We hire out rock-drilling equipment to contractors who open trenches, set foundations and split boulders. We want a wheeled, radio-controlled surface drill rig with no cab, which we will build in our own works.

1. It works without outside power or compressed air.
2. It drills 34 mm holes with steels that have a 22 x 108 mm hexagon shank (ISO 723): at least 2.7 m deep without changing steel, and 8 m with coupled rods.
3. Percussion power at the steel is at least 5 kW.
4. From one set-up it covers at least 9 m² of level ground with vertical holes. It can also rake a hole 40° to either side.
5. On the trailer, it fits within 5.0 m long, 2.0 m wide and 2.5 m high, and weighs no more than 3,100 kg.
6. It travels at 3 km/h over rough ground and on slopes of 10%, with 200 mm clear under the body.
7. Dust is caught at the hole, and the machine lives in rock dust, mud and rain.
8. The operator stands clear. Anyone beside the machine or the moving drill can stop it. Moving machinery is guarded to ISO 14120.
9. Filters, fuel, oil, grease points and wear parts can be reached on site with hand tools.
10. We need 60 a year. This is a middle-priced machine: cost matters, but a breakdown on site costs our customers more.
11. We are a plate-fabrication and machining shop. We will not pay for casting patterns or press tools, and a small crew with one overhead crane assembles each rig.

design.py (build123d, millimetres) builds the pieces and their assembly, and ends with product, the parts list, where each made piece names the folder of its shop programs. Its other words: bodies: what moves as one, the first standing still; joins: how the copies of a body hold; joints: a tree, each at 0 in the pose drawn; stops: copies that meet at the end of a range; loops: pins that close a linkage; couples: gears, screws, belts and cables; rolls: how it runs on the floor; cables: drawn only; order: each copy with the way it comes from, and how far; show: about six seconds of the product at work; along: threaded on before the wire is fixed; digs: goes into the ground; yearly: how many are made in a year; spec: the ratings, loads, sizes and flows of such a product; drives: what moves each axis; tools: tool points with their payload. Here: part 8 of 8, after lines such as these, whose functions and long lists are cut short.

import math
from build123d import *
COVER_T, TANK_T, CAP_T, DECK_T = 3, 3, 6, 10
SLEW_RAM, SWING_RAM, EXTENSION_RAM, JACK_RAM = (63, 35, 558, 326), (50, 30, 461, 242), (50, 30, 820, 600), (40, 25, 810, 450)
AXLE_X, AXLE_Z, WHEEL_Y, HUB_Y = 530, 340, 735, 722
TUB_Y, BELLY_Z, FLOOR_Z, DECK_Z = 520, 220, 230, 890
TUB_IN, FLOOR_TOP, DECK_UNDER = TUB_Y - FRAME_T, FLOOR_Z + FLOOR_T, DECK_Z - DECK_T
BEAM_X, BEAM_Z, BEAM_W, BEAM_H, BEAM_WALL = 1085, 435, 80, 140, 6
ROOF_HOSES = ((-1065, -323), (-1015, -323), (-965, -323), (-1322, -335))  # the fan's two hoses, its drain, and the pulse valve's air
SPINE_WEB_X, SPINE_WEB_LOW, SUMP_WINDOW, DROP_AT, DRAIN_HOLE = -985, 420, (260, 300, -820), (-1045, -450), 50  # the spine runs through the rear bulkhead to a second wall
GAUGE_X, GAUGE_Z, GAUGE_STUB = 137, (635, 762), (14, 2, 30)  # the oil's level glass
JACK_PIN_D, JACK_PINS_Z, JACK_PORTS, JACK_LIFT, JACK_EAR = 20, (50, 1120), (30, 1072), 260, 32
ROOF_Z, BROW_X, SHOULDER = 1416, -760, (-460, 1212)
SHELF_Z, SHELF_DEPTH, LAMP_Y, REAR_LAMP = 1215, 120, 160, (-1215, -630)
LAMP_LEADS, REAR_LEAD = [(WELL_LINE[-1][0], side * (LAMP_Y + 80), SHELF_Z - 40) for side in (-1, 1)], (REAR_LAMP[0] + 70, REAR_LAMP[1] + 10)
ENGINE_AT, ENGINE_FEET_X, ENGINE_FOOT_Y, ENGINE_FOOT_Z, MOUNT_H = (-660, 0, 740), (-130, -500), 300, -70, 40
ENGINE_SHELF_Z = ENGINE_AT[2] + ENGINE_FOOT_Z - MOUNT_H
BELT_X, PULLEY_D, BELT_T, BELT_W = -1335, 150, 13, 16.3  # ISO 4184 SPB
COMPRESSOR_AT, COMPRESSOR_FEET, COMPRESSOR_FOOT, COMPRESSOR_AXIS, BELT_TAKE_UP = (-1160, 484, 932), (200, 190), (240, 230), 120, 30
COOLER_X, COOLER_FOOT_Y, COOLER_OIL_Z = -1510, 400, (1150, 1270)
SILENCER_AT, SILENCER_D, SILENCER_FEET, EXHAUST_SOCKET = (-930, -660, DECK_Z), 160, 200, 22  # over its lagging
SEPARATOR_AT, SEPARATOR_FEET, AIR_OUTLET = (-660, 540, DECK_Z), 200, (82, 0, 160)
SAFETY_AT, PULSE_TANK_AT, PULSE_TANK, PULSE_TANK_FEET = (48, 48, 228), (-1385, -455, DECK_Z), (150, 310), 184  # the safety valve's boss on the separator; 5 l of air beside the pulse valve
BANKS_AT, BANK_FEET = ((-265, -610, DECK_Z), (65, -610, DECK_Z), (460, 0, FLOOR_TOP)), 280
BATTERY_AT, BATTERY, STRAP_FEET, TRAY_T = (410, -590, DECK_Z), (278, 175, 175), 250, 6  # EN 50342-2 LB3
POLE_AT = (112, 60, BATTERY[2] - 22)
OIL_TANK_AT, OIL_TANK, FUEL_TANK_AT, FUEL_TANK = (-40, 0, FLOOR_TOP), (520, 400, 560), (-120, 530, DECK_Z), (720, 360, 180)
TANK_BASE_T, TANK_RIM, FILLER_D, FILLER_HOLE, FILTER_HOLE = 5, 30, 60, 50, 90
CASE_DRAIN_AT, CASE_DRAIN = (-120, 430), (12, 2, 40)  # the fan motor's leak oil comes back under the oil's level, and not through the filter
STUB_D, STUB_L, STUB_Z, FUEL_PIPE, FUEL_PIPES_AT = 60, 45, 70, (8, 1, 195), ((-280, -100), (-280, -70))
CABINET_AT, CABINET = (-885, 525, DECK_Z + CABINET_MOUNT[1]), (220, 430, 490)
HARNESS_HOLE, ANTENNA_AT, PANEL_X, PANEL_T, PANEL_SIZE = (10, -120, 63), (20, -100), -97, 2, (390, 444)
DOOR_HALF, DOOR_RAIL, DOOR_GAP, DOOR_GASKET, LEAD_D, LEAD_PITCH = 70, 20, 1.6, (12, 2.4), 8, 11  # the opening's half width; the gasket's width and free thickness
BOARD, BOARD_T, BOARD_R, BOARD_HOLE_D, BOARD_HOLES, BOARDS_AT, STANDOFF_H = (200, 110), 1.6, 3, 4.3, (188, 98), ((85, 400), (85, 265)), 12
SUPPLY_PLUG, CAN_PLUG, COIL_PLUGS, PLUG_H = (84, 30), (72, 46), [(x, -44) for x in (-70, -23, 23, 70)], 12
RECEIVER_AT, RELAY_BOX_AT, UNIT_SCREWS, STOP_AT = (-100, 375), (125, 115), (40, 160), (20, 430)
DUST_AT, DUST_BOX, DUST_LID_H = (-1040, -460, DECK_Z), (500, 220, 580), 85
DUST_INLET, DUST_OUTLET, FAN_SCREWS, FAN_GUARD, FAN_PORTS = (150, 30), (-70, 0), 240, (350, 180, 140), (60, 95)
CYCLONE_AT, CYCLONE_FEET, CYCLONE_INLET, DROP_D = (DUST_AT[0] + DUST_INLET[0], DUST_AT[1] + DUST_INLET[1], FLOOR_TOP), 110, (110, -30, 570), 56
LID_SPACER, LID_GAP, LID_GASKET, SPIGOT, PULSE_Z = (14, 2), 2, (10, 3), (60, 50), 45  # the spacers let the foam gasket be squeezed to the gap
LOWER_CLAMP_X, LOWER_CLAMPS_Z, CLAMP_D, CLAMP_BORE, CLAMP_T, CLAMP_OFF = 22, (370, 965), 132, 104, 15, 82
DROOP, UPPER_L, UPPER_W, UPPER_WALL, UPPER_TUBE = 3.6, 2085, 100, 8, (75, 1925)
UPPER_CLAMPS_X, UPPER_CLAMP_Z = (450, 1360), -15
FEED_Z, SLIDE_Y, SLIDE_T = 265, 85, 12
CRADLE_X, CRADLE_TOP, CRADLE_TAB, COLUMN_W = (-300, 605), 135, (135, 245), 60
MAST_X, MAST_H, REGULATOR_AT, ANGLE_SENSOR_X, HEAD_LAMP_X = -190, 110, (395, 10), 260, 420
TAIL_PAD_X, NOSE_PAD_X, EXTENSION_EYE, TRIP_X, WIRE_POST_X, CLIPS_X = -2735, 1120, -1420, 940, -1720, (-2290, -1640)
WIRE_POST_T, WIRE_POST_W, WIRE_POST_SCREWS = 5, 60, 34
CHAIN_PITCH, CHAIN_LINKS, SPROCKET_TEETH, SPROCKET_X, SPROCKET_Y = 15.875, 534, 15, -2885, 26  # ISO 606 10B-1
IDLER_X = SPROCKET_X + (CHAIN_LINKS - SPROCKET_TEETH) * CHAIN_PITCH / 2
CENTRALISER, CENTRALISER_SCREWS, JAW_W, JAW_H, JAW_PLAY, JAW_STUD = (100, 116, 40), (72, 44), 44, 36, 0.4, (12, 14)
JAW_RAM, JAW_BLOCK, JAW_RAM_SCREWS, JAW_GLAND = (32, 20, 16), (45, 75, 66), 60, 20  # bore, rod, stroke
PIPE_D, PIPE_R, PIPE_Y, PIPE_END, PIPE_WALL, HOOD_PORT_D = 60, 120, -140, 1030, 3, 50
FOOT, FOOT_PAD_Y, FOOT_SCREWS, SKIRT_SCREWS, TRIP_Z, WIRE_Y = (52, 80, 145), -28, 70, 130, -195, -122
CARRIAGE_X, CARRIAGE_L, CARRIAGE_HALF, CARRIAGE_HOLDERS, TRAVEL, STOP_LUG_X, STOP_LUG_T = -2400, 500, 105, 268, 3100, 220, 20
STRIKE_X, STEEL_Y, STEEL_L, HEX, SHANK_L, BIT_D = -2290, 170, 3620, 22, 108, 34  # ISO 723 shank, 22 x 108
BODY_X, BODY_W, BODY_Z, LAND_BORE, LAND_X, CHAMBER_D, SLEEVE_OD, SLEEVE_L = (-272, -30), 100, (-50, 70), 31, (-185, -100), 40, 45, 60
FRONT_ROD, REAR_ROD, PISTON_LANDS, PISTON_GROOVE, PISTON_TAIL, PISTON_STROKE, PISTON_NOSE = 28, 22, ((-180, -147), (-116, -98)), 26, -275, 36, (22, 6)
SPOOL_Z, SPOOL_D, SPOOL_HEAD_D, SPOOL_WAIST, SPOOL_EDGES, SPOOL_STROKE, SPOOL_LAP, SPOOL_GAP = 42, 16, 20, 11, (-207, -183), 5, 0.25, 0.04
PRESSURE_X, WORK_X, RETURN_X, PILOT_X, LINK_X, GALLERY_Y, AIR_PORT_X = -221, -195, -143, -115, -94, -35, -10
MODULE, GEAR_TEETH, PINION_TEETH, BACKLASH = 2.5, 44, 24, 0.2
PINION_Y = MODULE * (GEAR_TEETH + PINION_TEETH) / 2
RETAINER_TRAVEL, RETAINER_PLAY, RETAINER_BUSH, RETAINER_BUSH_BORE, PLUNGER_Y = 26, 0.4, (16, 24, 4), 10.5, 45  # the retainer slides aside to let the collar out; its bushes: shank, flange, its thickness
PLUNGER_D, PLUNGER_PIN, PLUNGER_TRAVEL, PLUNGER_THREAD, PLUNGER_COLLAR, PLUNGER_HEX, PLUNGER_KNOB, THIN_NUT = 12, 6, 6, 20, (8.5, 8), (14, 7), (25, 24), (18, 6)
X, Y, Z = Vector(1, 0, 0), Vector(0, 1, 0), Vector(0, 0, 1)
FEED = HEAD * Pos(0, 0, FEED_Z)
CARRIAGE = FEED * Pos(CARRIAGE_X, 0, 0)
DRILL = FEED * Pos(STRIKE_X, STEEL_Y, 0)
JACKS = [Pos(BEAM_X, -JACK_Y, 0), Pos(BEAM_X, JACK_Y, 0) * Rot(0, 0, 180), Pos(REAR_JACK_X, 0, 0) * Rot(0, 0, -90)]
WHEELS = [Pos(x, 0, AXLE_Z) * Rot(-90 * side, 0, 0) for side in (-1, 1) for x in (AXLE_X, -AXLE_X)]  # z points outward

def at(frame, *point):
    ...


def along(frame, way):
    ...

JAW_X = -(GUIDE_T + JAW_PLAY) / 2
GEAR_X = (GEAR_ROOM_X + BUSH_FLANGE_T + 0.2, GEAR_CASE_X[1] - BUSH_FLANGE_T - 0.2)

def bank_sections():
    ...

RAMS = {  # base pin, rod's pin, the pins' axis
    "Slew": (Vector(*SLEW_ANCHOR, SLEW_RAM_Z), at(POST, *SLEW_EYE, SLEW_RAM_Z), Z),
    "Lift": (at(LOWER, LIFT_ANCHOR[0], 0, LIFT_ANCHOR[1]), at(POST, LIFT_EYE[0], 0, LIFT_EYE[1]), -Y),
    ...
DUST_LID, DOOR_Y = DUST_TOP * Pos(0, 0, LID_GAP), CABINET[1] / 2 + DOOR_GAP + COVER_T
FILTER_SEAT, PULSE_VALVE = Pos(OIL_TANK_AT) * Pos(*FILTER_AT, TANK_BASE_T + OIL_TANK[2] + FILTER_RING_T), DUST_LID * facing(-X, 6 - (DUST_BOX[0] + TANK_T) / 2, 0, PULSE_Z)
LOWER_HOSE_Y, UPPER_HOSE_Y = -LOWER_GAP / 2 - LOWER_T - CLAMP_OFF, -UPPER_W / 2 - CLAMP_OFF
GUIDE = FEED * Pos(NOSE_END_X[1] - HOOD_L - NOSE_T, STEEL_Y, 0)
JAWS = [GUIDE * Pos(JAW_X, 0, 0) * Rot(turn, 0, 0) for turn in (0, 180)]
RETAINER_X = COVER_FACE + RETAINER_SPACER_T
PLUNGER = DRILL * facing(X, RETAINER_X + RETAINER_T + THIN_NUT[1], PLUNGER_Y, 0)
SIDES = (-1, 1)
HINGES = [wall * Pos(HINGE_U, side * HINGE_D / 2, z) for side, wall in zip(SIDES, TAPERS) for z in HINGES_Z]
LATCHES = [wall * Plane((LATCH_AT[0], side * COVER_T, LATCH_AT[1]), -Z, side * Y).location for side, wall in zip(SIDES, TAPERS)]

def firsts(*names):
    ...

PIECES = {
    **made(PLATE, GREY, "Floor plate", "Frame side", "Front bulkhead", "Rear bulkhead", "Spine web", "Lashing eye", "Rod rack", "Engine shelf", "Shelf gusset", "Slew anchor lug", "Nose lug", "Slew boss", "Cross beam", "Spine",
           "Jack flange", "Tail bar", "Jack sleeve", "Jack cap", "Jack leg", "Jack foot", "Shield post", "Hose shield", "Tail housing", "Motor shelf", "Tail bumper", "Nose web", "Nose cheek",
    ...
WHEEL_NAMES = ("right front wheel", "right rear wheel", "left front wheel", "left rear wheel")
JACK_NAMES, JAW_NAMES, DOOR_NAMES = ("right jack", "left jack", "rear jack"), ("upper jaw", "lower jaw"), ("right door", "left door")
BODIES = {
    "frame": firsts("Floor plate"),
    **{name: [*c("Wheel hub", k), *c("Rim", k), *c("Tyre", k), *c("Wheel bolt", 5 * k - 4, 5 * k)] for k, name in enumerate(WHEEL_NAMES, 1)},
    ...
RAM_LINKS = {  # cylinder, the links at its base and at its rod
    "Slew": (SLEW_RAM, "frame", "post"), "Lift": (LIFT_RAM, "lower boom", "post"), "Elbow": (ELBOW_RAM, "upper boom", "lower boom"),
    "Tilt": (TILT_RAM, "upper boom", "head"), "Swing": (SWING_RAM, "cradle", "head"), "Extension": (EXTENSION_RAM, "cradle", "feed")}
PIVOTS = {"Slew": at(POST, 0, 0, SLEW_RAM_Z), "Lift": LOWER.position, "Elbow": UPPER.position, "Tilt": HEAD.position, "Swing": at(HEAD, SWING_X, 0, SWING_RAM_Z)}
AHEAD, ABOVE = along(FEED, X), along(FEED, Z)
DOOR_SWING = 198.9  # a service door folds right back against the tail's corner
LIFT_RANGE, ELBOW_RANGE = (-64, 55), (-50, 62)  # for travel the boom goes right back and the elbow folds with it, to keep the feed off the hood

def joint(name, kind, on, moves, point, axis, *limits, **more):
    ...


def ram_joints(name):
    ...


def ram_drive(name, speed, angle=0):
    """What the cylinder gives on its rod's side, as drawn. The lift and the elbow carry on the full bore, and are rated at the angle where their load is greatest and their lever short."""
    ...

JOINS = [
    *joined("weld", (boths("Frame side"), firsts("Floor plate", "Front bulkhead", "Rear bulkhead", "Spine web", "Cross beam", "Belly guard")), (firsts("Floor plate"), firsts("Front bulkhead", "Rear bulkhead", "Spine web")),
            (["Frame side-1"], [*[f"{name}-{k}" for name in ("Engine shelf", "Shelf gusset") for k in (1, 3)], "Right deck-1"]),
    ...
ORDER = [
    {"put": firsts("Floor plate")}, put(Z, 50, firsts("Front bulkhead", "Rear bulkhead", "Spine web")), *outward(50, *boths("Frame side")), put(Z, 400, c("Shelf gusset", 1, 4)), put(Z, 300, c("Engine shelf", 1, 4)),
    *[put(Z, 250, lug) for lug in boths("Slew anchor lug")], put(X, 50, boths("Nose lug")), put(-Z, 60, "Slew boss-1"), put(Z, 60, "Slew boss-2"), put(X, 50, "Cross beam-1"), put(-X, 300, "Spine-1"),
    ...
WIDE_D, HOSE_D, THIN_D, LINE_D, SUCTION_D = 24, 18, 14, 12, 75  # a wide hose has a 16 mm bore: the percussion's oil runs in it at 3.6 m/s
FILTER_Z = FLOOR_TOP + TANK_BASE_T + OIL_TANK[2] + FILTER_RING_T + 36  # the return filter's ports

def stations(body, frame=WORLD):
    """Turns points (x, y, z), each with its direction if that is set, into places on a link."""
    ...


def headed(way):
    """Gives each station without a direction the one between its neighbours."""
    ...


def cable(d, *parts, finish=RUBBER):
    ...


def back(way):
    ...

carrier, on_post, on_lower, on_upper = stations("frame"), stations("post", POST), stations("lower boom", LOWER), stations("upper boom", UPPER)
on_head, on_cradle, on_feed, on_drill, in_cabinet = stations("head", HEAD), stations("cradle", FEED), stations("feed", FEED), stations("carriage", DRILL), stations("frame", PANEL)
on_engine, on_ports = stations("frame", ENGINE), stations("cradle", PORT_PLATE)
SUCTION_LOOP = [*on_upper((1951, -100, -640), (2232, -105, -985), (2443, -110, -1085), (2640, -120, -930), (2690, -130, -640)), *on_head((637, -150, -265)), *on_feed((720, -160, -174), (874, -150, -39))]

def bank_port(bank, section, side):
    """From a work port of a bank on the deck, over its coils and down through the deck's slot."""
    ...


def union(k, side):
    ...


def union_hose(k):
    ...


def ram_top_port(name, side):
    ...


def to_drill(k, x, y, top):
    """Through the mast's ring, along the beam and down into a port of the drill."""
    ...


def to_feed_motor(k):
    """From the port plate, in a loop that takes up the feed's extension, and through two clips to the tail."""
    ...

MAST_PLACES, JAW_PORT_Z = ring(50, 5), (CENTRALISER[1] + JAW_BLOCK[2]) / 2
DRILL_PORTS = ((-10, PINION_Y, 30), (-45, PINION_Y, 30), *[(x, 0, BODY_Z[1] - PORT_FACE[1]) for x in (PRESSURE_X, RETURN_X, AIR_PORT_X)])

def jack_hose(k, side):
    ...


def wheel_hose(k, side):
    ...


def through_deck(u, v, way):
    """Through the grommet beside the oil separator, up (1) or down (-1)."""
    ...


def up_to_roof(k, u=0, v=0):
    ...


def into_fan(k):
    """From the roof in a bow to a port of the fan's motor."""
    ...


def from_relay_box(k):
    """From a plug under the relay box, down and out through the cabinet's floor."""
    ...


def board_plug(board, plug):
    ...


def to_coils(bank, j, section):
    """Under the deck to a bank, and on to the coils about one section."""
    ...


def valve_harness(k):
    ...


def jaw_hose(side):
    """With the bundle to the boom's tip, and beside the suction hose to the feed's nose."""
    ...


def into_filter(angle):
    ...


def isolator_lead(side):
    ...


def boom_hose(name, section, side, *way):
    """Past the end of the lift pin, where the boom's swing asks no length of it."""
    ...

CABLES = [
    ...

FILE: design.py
    *[cable(5, on_cradle((ANGLE_SENSOR_X + 30 + 3 * side, -SLIDE_Y / 2 - 32, CRADLE_TOP + 25, -Y), (470 + 3 * side, -120, 40), (HEAD_LAMP_X + 50 + 3 * side, -115, -150), (HEAD_LAMP_X + 10, -110 + 3 * side, -304, (-0.3, 0, -1)))) for side in SIDES],
    cable(LEAD_D, on_cradle((ANGLE_SENSOR_X + 10, -SLIDE_Y / 2 - 32, CRADLE_TOP + 25, -Y), (480, -130, 70), (590, -112, -200), (640, -100, -560)), on_feed((TRIP_X - 110, -100, -600), (TRIP_X - 20, -100, TRIP_Z - 26, Z))),
    cable(3, on_feed((TRIP_X - 95, WIRE_Y, TRIP_Z, -X), (WIRE_POST_X + WIRE_POST_W / 2, WIRE_Y, TRIP_Z, -X)), finish="red plastic"),
    *[jaw_hose(side) for side in SIDES],
    *[cable(LINE_D, stations("feed", GUIDE)(*[(JAW_X, JAW_BLOCK[1] / 2 + reach, way * (JAW_PORT_Z + 18 * side), heading) for reach, way, heading in ((0, 1, Y), (65 + 15 * side, 0, -Z), (0, -1, -Y))])) for side in SIDES],
    # from the cradle to the feed motor and the drill
    *[cable(HOSE_D, union(k, -1), to_feed_motor(k)) for k in (0, 1)],
    *[cable(union_hose(k + 2), union(k + 2, -1), to_drill(k, *DRILL_PORTS[k])) for k in range(5)],
    cable(40, headed(to_feed_motor(0.5))[1:5], finish="#2c3a52 plastic"),
    *[cable(union_hose(k + 2) + 8, headed(to_drill(k, *DRILL_PORTS[k]))[-3:-1], finish="#e8b81c plastic") for k in (2, 3, 4)],
    cable(8, on_upper(*[(UPPER_CLAMPS_X[1] - CLAMP_T / 2 - back_by, *place) for back_by, *place in ((0, UPPER_HOSE_Y - 42, -57, (-1, 0, -1)), (25, -154, -165, -Z), (28, -110, -209, Y), (25, -66, -165, Z),
                                                                                                 (0, UPPER_HOSE_Y + 42, -57, (1, 0, 1)))]), finish="grey plastic"),
    # dust, from the feed's nose through the cyclone to the collector; the fines drop out of a lay-flat sleeve, which the suction holds shut
    cable(SUCTION_D, on_feed((PIPE_END, PIPE_Y, 0, -X)), back(SUCTION_LOOP),
          on_upper((1640, -110, -330), (1313, -110, -165), (952, -110, -203), (519, -120, -343), (270, -160, -480)), on_lower((225, -165, 980), (135, -165, 720), (132, -170, 336), (150, -185, 70)),
          on_post((60, -240, 900)), carrier((770, -400, 775), (560, -452, 735, -X), (-330, -456, 700, -X), (*Vector(CYCLONE_AT) + CYCLONE_INLET, -X))),
    cable(SPIGOT[0], carrier((DUST_AT[0] + DUST_OUTLET[0], DUST_AT[1] + DUST_OUTLET[1], DECK_Z - SPIGOT[1], -Z)), carrier(*[(*DROP_AT, z, -Z) for z in (640, BELLY_Z)])),
    cable(LEAD_D, carrier((SEPARATOR_AT[0] + 45, SEPARATOR_AT[1], DECK_Z + 260, X), (-570, 460, 1080)), through_deck(-2, 8, -1), carrier((-660, 200, 560), (-680, -170, 545), (-900, -190, 575, -X), (-1210, -200, 590, -X), (-1290, -300, 740), (-1305, -328, 900, Z),
                                                                                                                                      (PULSE_TANK_AT[0] + 53, PULSE_TANK_AT[1] + 53, 1020, (-1, -1, 0)))),
    cable(WIDE_D, carrier((*PULSE_TANK_AT[:2], DECK_Z + PULSE_TANK[1] + 12, Z), (*ROOF_HOSES[3], ROOF_Z, Z), (*(at(PULSE_VALVE, 0, 0, 17) + Y * 29), -Y))),
    # boom and jack cylinders, wheels and fan
    *[cable(THIN_D, bank_port(0, 2, side), carrier((-130, -270, 800 + 8 * side), (200, -235, 800 + 8 * side), (310 + 9 * side, -40, 800), (270 + 18 * side, 200, 820)), ram_top_port("Slew", side)) for side in SIDES],
    *[boom_hose("Lift", 1, side, on_lower((215 - 13 * side, -90, 400))) for side in SIDES],
    *[boom_hose("Elbow", 2, side, on_lower((105, -85 + 8 * side, 290), (98, -62 + 8 * side, 460), (96, -58 + 8 * side, 730, Z), (98, -62 + 8 * side, 990, Z), (200, -58 + 8 * side, 1170)),
                on_upper((380, -60 + 8 * side, -440), (590, -55 + 8 * side, -585), (745, -60 + 8 * side, -480), (790, -70, -260 + 13 * side))) for side in SIDES],
    *[jack_hose(k, side) for k in range(3) for side in SIDES], *[wheel_hose(k, side) for k in range(4) for side in SIDES],
    *[cable(WIDE_D, carrier((BANKS_AT[2][0] + bank_sections()[2], 25 * side, FLOOR_TOP + 110, Z), (405, -105 + 25 * side, 500 + 14 * side), (240, -235, 520 + 14 * side, -X), (-860, -225, 550 + 14 * side, -X)),
            up_to_roof(k), into_fan(k)) for k, side in enumerate(SIDES)],
    cable(LINE_D, carrier((OIL_TANK_AT[0] + 6 - (OIL_TANK[0] - TANK_T) / 2 - CASE_DRAIN[2], CASE_DRAIN_AT[0], FLOOR_TOP + TANK_BASE_T + CASE_DRAIN_AT[1], -X), (-620, -195, 610), (-850, -225, 605, -X)),
          up_to_roof(2, 0, 6), into_fan(2)),
    # supply and return: oil, the compressor's air and oil, fuel, coolant, exhaust
    cable(STUB_D + 12, carrier((OIL_TANK_AT[0] + 4.5 - OIL_TANK[0] / 2 - STUB_L, 0, FLOOR_TOP + TANK_BASE_T + STUB_Z, -X), (-585, 0, 560, Z), (-585, 0, ENGINE_AT[2] - 60, Z))),
    cable(WIDE_D, carrier((-585, -40, 740, -Y), (-520, -260, 770), (-405, -370, 885, Z), (-470, -470, 960), (-470, -570, 950), (BANKS_AT[0][0] - 125, BANKS_AT[0][1], 950, X))),
    cable(HOSE_D, carrier((-485, -40, 740, -Y), (-300, -260, 790), (-75, -370, 885, Z), (-115, -470, 975), (-125, -570, 960), (BANKS_AT[1][0] - 125, BANKS_AT[1][1] - 20, 950, X))),
    cable(WIDE_D, carrier((-385, 40, 740, Y), (-365, 215, 690), (-200, 275, 560), (150, 275, 500, X), (265, 150, 400), (BANKS_AT[2][0] - 125, 25, FLOOR_TOP + 50, X))),
    cable(WIDE_D, carrier((BANKS_AT[2][0] - 125, -20, FLOOR_TOP + 70, -X), (260, -20, 400, Z), (260, 0, 770, Z)), into_filter(0)),
    cable(WIDE_D, carrier((BANKS_AT[0][0] + 125, BANKS_AT[0][1] + 20, 925, X), (-85, -530, 945), (-105, -450, 950), (-128, -390, 885, -Z), (-300, -330, 800), (-700, -300, 800, -X), (-1300, -280, 830), (COOLER_X + 50, -280, 830, -X))),
    cable(WIDE_D, carrier((COOLER_X + 50, 280, 830, X), (-1380, 250, 710), (-1230, 220, 600, X), (-700, 220, 610, X), (-400, 245, 750), (-180, 185, 845), (-20, 115, FILTER_Z)), into_filter(135)),
    cable(HOSE_D, carrier((BANKS_AT[1][0] + 125, BANKS_AT[1][1], 950, X), (250, -520, 960), (205, -400, 885, -Z), (240, -260, 835), (210, -110, FILTER_Z)), into_filter(-45)),
    *[cable(LINE_D, carrier((GAUGE_X, 15 - TUB_IN, z, Y), (GAUGE_X, TANK_T - OIL_TANK[1] / 2 - GAUGE_STUB[2], z, Y))) for z in GAUGE_Z],
    cable(25, carrier((COMPRESSOR_AT[0] + 90, COMPRESSOR_AT[1] - 70, COMPRESSOR_AT[2] + 70, -Y), (-1030, 288, 985), (-900, 262, 925), (-730, 280, 830), (-645, 345, 785)), through_deck(-18, -10, 1),
          carrier((SEPARATOR_AT[0] + 53, SEPARATOR_AT[1] - 53, 1030, (-1, 1, 0)))),
    cable(LINE_D, carrier((SEPARATOR_AT[0] + 53, SEPARATOR_AT[1] - 53, 950, (1, -1, 0))), through_deck(-22, 22, -1),
          carrier((-650, 370, 815), (-760, 300, 840), (-880, 262, 900), (-990, 270, 1000), (-1150, 330, 1200), (-1400, 410, COOLER_OIL_Z[1]), (COOLER_X, 350, COOLER_OIL_Z[1], -Y))),
    cable(6, carrier((SEPARATOR_AT[0] + 32, SEPARATOR_AT[1] - 32, DECK_Z + 260, (1, -1, 0)), (-570, 430, 1080)), through_deck(3, -10, -1),
          carrier((-640, 350, 845), (-760, 280, 865), (-900, 280, 1000), (-1060, 310, 1130), (COMPRESSOR_AT[0], COMPRESSOR_AT[1], COMPRESSOR_AT[2] + 220, -X))),  # the unloader's pilot line
    cable(LINE_D, carrier((COOLER_X, 350, COOLER_OIL_Z[0], Y), (-1400, 400, COOLER_OIL_Z[0]), (-1240, 345, 1140), (-1130, 340, 1080), (COMPRESSOR_AT[0] + 60, COMPRESSOR_AT[1] - 70, COMPRESSOR_AT[2] + 130, Y))),
    *[cable(LEAD_D + 4, carrier((FUEL_TANK_AT[0] + x, FUEL_TANK_AT[1] + y, DECK_Z + TANK_BASE_T + FUEL_PIPE[2] + 15, Z), (-450, FUEL_TANK_AT[1] + y - 10, 1155, -X), (-525 - 12 * k, 385 - 10 * k, 1030)), through_deck(24 - 14 * k, -18 - 10 * k, -1),
            carrier((-700, 260 - 15 * k, 830)), on_engine((-320, 175, 130 + 25 * k, -X))) for k, (x, y) in enumerate(FUEL_PIPES_AT)],
    *[cable(32, on_engine((-575, side * 100, 325, side * Y)), carrier((COOLER_X + 50, side * 280, 1130 + 60 * side, -X))) for side in SIDES],
    cable(45, on_engine((-90, -190, 305, -Y)), carrier((-735, -560, 1045, -Y), (SILENCER_AT[0] + SILENCER_D / 2, SILENCER_AT[1] - 10, 1045, -X)), finish="steel"),
    # 12 V
    cable(LINE_D, carrier((BATTERY_AT[0] - POLE_AT[0], BATTERY_AT[1] + POLE_AT[1] + 45, DECK_Z + POLE_AT[2] + 12, Y), (260, -400, 1000), (205, -350, 885, -Z), (0, -270, 820), (-650, -250, 790)), on_engine((-190, -205, 10, Y)), finish="red plastic"),
    cable(LINE_D, carrier((BATTERY_AT[0] + POLE_AT[0], BATTERY_AT[1] + POLE_AT[1] + 9, DECK_Z + POLE_AT[2] + 9, Y), (430, -400, 1000), (185, -432, 885, -Z), (110, -470, 800), (20, -400, 770), (0, -400, 660)), isolator_lead(-1)),
    cable(LINE_D, back(isolator_lead(1)), carrier((50, -400, 560), (240, -330, 330), (OIL_TANK_AT[0] + (OIL_TANK[0] + TANK_RIM) / 2, 40 - OIL_TANK[1] / 2, FLOOR_TOP + TANK_BASE_T + 7, -Z))),
    cable(LINE_D, on_engine((-45, 170, 0, Y)), carrier((-730, 330, 740), (ENGINE_AT[0] + ENGINE_FEET_X[0], 420, ENGINE_SHELF_Z, -Z))),
    cable(LEAD_D, from_relay_box(9), carrier((-750, 355, 790), (-450, 115, 865), (-250, -215, 860), (50, -290, 845), (185, -335, 885, Z), (250, -385, 1010),
                                             (BATTERY_AT[0] - POLE_AT[0] - 12, BATTERY_AT[1] + POLE_AT[1] + 45, DECK_Z + POLE_AT[2] + 12, -Y)), finish="red plastic"),
    cable(LEAD_D, from_relay_box(18), carrier((-930, 340, 830), (-1015, 312, 885), (-1110, 315, 965), (COMPRESSOR_AT[0] + 20, COMPRESSOR_AT[1] - 100, COMPRESSOR_AT[2] + 60, Y))),
    cable(LEAD_D, from_relay_box(10), carrier((-790, 320, 790)), on_engine((-45, 168, 25, -Y))),
    cable(LEAD_D, from_relay_box(11), carrier((-930, 330, 810)), on_engine((-360, 200, 130, -Y))),
    *[valve_harness(k) for k in range(8)], cable(LEAD_D, from_relay_box(12), to_coils(2, 2, 2)),
    cable(LEAD_D, from_relay_box(13), carrier((-720, 430, 800)), through_deck(4, 30, 1), carrier((-545, 470, 1060), (SEPARATOR_AT[0] + AIR_OUTLET[0] + 32, SEPARATOR_AT[1] - 18, DECK_Z + AIR_OUTLET[2] + 50, Y))),
    cable(LEAD_D, from_relay_box(14), carrier((-760, 340, 770), (-690, 200, 560), (-700, -120, 545), (-820, -205, 625, -X), (-935, -305, 690)), up_to_roof(2, 0, -7),
          carrier((-1010, -343, 1490, -X), (-1230, -340, 1545), (-1300, -350, 1570), (-1332, -410, 1580), (*(at(PULSE_VALVE, 0, 0, 50) + Z * 15), -Z))),
    *[cable(LEAD_D, from_relay_box(15 + (side > 0)), carrier((-810, 320, 810), (-720, 260, 880), (-690, 240, 1000), (-680, side * 200, 1130), (*LAMP_LEADS[side > 0], X), (-570, side * (LAMP_Y + 85), 1215),
                                                            (-555, side * (LAMP_Y + 45), SHELF_Z + 50, -side * Y))) for side in SIDES],
    cable(LEAD_D, from_relay_box(17), carrier((-900, 330, 820), (-1000, 280, 1000), (-1040, 265, 1290), (-1170, 60, 1350), (-1390, -290, 1360), (-1370, -540, 1360), (-1200, -610, 1350),
                                              (*REAR_LEAD, ROOF_Z, Z), (REAR_LAMP[0] + 30, REAR_LAMP[1] + 10, ROOF_Z + 45, -X))),
    *[cable(LEAD_D, board_plug(k, SUPPLY_PLUG), in_cabinet((-5 - 20 * k, 150, (z + RELAY_BOX_AT[1]) / 2 + 30), (PANEL_X + 62, RELAY_BOX_AT[0] + 30, RELAY_BOX_AT[1] + 10 + 30 * k, -X))) for k, (_, z) in enumerate(BOARDS_AT)],
    *[cable(6, board_plug(k, CAN_PLUG), in_cabinet((5, 40, (z + RECEIVER_AT[1]) / 2 + 20), (PANEL_X + 72, RECEIVER_AT[0] + 40, RECEIVER_AT[1] + 20 - 40 * k, -X))) for k, (_, z) in enumerate(BOARDS_AT)],
    cable(6, in_cabinet((PANEL_X + 40, RELAY_BOX_AT[0] - 60, RELAY_BOX_AT[1], -Y), (PANEL_X + 40, RECEIVER_AT[0], RECEIVER_AT[1] - 68, Z))),
    cable(5, in_cabinet((PANEL_X + 72, RECEIVER_AT[0], RECEIVER_AT[1] + 45, X), (*ANTENNA_AT, CABINET[2] + TANK_T - 14, Z))),
    cable(6, in_cabinet((PANEL_X + 62, RELAY_BOX_AT[0], RELAY_BOX_AT[1] + 40, X), (45, 115, 300), (STOP_AT[0] + 5, 125, STOP_AT[1] - 20), (STOP_AT[0], DOOR_Y - 47, STOP_AT[1], Y)))]

REAR_CHAMBER = tuple(at(DRILL, WORK_X, 0, CHAMBER_D / 2 + 3))


def drill_port(x):
    return tuple(at(DRILL, x, 0, BODY_Z[1] - 3))


product = {
    "name": "Radio-controlled surface drill rig",
    "yearly": 60,
    "pieces": PIECES,
    "bodies": BODIES,
    "joins": JOINS,
    "joints": [
        *[joint(name, "hinge", "frame", name, at(wheel, 0, 0, HUB_Y), Y) for name, wheel in zip(WHEEL_NAMES, WHEELS)],
        *[joint(name, "slide", "frame", name, at(jack, 0, 0, BEAM_Z), Z, JACK_LIFT - JACK_RAM[3], JACK_LIFT) for name, jack in zip(JACK_NAMES, JACKS)],
        *[joint(name, "hinge", "frame", name, hinge.position, side * Z, 0, DOOR_SWING, after={f"{name} latch": 90}, holds_by=[f"Latch cam-{k}", "Tail panel-1"], lifts_off=True)
          for k, (name, side, hinge) in enumerate(zip(DOOR_NAMES, SIDES, HINGES[::2]), 1)],
        *[joint(f"{name} latch", "hinge", name, f"{name} latch", latch.position, along(latch, Z), 0, 90, holds_by=[f"Latch housing-{k}", f"Latch handle-{k}"]) for k, (name, latch) in enumerate(zip(DOOR_NAMES, LATCHES), 1)],
        joint("engine", "hinge", "frame", "crankshaft", (BELT_X, *ENGINE_AT[1:]), X), joint("compressor", "hinge", "frame", "compressor", (BELT_X, COMPRESSOR_AT[1], COMPRESSOR_AT[2] + COMPRESSOR_AXIS), X),
        joint("slew", "hinge", "frame", "post", PIVOTS["Slew"], Z, -50, 50), joint("lift", "hinge", "post", "lower boom", PIVOTS["Lift"], Y, *LIFT_RANGE),
        joint("elbow", "hinge", "lower boom", "upper boom", PIVOTS["Elbow"], Y, *ELBOW_RANGE), joint("tilt", "hinge", "upper boom", "head", PIVOTS["Tilt"], Y, 0, 100),
        joint("swing", "hinge", "head", "cradle", PIVOTS["Swing"], ABOVE, -45, 45), joint("extension", "slide", "cradle", "feed", FEED.position, AHEAD, 0, EXTENSION_RAM[3]),
        joint("feed", "slide", "feed", "carriage", CARRIAGE.position, AHEAD, 0, TRAVEL), joint("sprocket", "hinge", "feed", "sprocket", at(FEED, SPROCKET_X, SPROCKET_Y, 0), ABOVE),
        joint("idler", "hinge", "feed", "idler", at(FEED, IDLER_X, SPROCKET_Y, 0), ABOVE), joint("rotation", "hinge", "carriage", "chuck", at(DRILL, GEAR_X[0], 0, 0), AHEAD),
        joint("pinion", "hinge", "carriage", "pinion", at(DRILL, GEAR_X[0], PINION_Y, 0), AHEAD), joint("percussion", "slide", "carriage", "piston", at(DRILL, LAND_X[1], 0, 0), AHEAD, -PISTON_STROKE, 0),
        # the pilot's oil throws the spool over twice in each blow
        joint("spool", "slide", "carriage", "spool", at(DRILL, WORK_X, 0, SPOOL_Z), AHEAD, -SPOOL_STROKE, 0, holds_by="load"),
        *[joint(name, "slide", "feed", name, at(jaw, 0, 0, JAW_H / 2), along(jaw, Z), 0, JAW_RAM[2]) for name, jaw in zip(JAW_NAMES, JAWS)],
        joint("retainer", "slide", "carriage", "retainer", at(DRILL, RETAINER_X, 0, 0), along(DRILL, Y), 0, RETAINER_TRAVEL, after={"plunger": PLUNGER_TRAVEL}, holds_by=firsts("Plunger pin", "Retainer spacer")),
        joint("plunger", "slide", "retainer", "plunger", PLUNGER.position, AHEAD, 0, PLUNGER_TRAVEL, holds_by=firsts("Plunger body", "Plunger pin")),
        *[step for name in RAMS for step in ram_joints(name)]],
    "loops": [{"between": [f"{name.lower()} rod", RAM_LINKS[name][2]], "at": tuple(eye), "axis": tuple(axis)} for name, (_, eye, axis) in RAMS.items()],
    "couples": [
        {"follows": "compressor", "drive": "engine", "between": firsts("Compressor rotor", "Crankshaft"), "belt": "V-belt-1"},
        # the motor turns the sprocket, and the chain, which is pinned to the carriage and runs with it, does the pulling
        {"follows": "sprocket", "drive": "feed", "ratio": -360 / (SPROCKET_TEETH * CHAIN_PITCH), "between": ["Feed sprocket-1", "Chain anchor-1"], "belt": "Feed chain-1"},
        {"follows": "idler", "drive": "sprocket", "between": firsts("Idler sprocket", "Feed sprocket"), "belt": "Feed chain-1"},
        # the motor is on the pinion, which turns the chuck
        {"follows": "pinion", "drive": "rotation", "ratio": -GEAR_TEETH / PINION_TEETH, "between": firsts("Pinion", "Chuck")}],
    "stops": [
        {"joint": "feed", "at": 0, "between": ["Stop lug-1", "End buffer-1"]}, {"joint": "feed", "at": TRAVEL, "between": ["Stop lug-3", "End buffer-3"]},
        *[{"joint": "extension", "at": end, "between": firsts("Extension rod", "Extension barrel")} for end in (0, EXTENSION_RAM[3])],
        *[{"joint": name, "at": end, "between": [f"Jack rod-{k}", f"Jack barrel-{k}"]} for k, name in enumerate(JACK_NAMES, 1) for end in (JACK_LIFT - JACK_RAM[3], JACK_LIFT)],
        *[{"joint": name, "at": end, "between": [f"Jaw rod-{k}", f"Jaw barrel-{k}"]} for k, name in enumerate(JAW_NAMES, 1) for end in (0, JAW_RAM[2])],
        *[{"joint": name, "at": end, "between": [f"Service door-{k}", "Tail panel-1"]} for k, name in enumerate(DOOR_NAMES, 1) for end in (0, DOOR_SWING)],
        *[{"joint": "retainer", "at": end, "between": firsts("Retainer", "Retainer bush")} for end in (0, RETAINER_TRAVEL)],
        *[{"joint": "plunger", "at": end, "between": firsts("Plunger pin", "Plunger body")} for end in (0, PLUNGER_TRAVEL)],
        # at work the oil turns the piston back 8 mm before the rear cover
        {"joint": "percussion", "at": 0, "between": firsts("Piston", "Drill steel")}, {"joint": "percussion", "at": -PISTON_STROKE, "between": firsts("Piston", "Rear cover")},
        {"joint": "spool", "at": 0, "between": ["Spool-1", "Spool plug-2"]}, {"joint": "spool", "at": -SPOOL_STROKE, "between": ["Spool-1", "Spool plug-1"]}],

    "drives": [  # only the wheels have friction brakes: a load-holding valve locks each cylinder and the feed motor
        *[{"joint": name, "by": [f"Wheel motor-{k}", f"Wheel hub-{k}"], "rated": 850, "peak": 1000, "speed": 165, "brake": True} for k, name in enumerate(WHEEL_NAMES, 1)],
        *[{"joint": name, "by": [f"Jack barrel-{k}", f"Jack rod-{k}"], "rated": 25100, "peak": 28900, "speed": 100, "brake": True} for k, name in enumerate(JACK_NAMES, 1)],
        *[{"joint": name, "by": [f"Jaw barrel-{k}", f"Jaw rod-{k}"], "rated": 12000, "peak": 14500, "speed": 50} for k, name in enumerate(JAW_NAMES, 1)],
        {"joint": "engine", "by": firsts("Engine", "Crankshaft"), "rated": 126, "peak": 143, "speed": 16800},
        ram_drive("Slew", 10), ram_drive("Lift", 10, LIFT_RANGE[1]), ram_drive("Elbow", 10, ELBOW_RANGE[1]), ram_drive("Tilt", 15), ram_drive("Swing", 15), ram_drive("Extension", 100),
        {"joint": "feed", "by": firsts("Feed motor", "Feed shaft"), "rated": 4000, "peak": 5900, "speed": 700, "brake": True},
        {"joint": "rotation", "by": firsts("Rotation motor", "Rotation shaft"), "rated": 85, "peak": 165, "speed": 1800},
        # the piston's lands seal by their ground gap, and its two rods by the seals in the sleeves
        {"joint": "percussion", "by": firsts("Drill body", "Piston"), "rated": 3500, "peak": 4200, "speed": 10700}],
    "tools": [{"on": "Drill steel-1", "at": tuple(at(DRILL, STEEL_L, 0, 0)), "payload_kg": 20}],  # a 9 m hole takes three coupled rods in place of this steel, 20 kg more
    "rolls": {"along": (1, 0, 0), "wheels": [[name, f"Tyre-{k}"] for k, name in enumerate(WHEEL_NAMES, 1)]},  # with the jacks up; it steers by driving one side faster
    "cables": CABLES,
    "order": ORDER,
    "digs": firsts("Drill steel"),
    "show": [
        {"move": dict.fromkeys(JACK_NAMES, 200), "seconds": 0.4}, {"move": {"roll": 600}, "seconds": 0.9}, {"move": dict.fromkeys(JACK_NAMES, 0), "seconds": 0.4},
        {"move": {"slew": -25, "lift": 35, "elbow": -30, "tilt": 65, "swing": 25}, "seconds": 1.2}, {"move": {"lift": 25, "elbow": -5, "tilt": 70 - DROOP, "swing": 0}, "seconds": 0.7},
        {"move": {"extension": 255, "percussion": -PISTON_STROKE, "spool": -SPOOL_STROKE}, "seconds": 0.4},
        {"move": {"feed": 2400, "rotation": 1440, "engine": 2880, "percussion": 0, "spool": 0}, "seconds": 1.6, "steady": True},
        {"move": {"feed": 0, "rotation": 1800, **dict.fromkeys(JAW_NAMES, JAW_RAM[2])}, "seconds": 0.6}],
    "spec": {"grams": 2800000, "volts": 12,
             "loads": [{"on": "Foot pad-1", "newtons": 6000, "way": tuple(-AHEAD)}, {"in": "Drill body-1", "bar": 180}],
             "flows": [{"of": "air", "bar": 8, "in": drill_port(AIR_PORT_X), "out": tuple(at(DRILL, STEEL_L - 20, 0, 0)), "open": {"percussion": -PISTON_STROKE}, "bore": 5},
                       {"of": "oil", "bar": 150, "in": drill_port(PRESSURE_X), "out": REAR_CHAMBER, "open": {"spool": -SPOOL_STROKE}, "shut": {"spool": 0}},
                       {"of": "oil", "bar": 150, "in": REAR_CHAMBER, "out": drill_port(RETURN_X), "open": {"spool": 0}, "shut": {"spool": -SPOOL_STROKE}}]}}
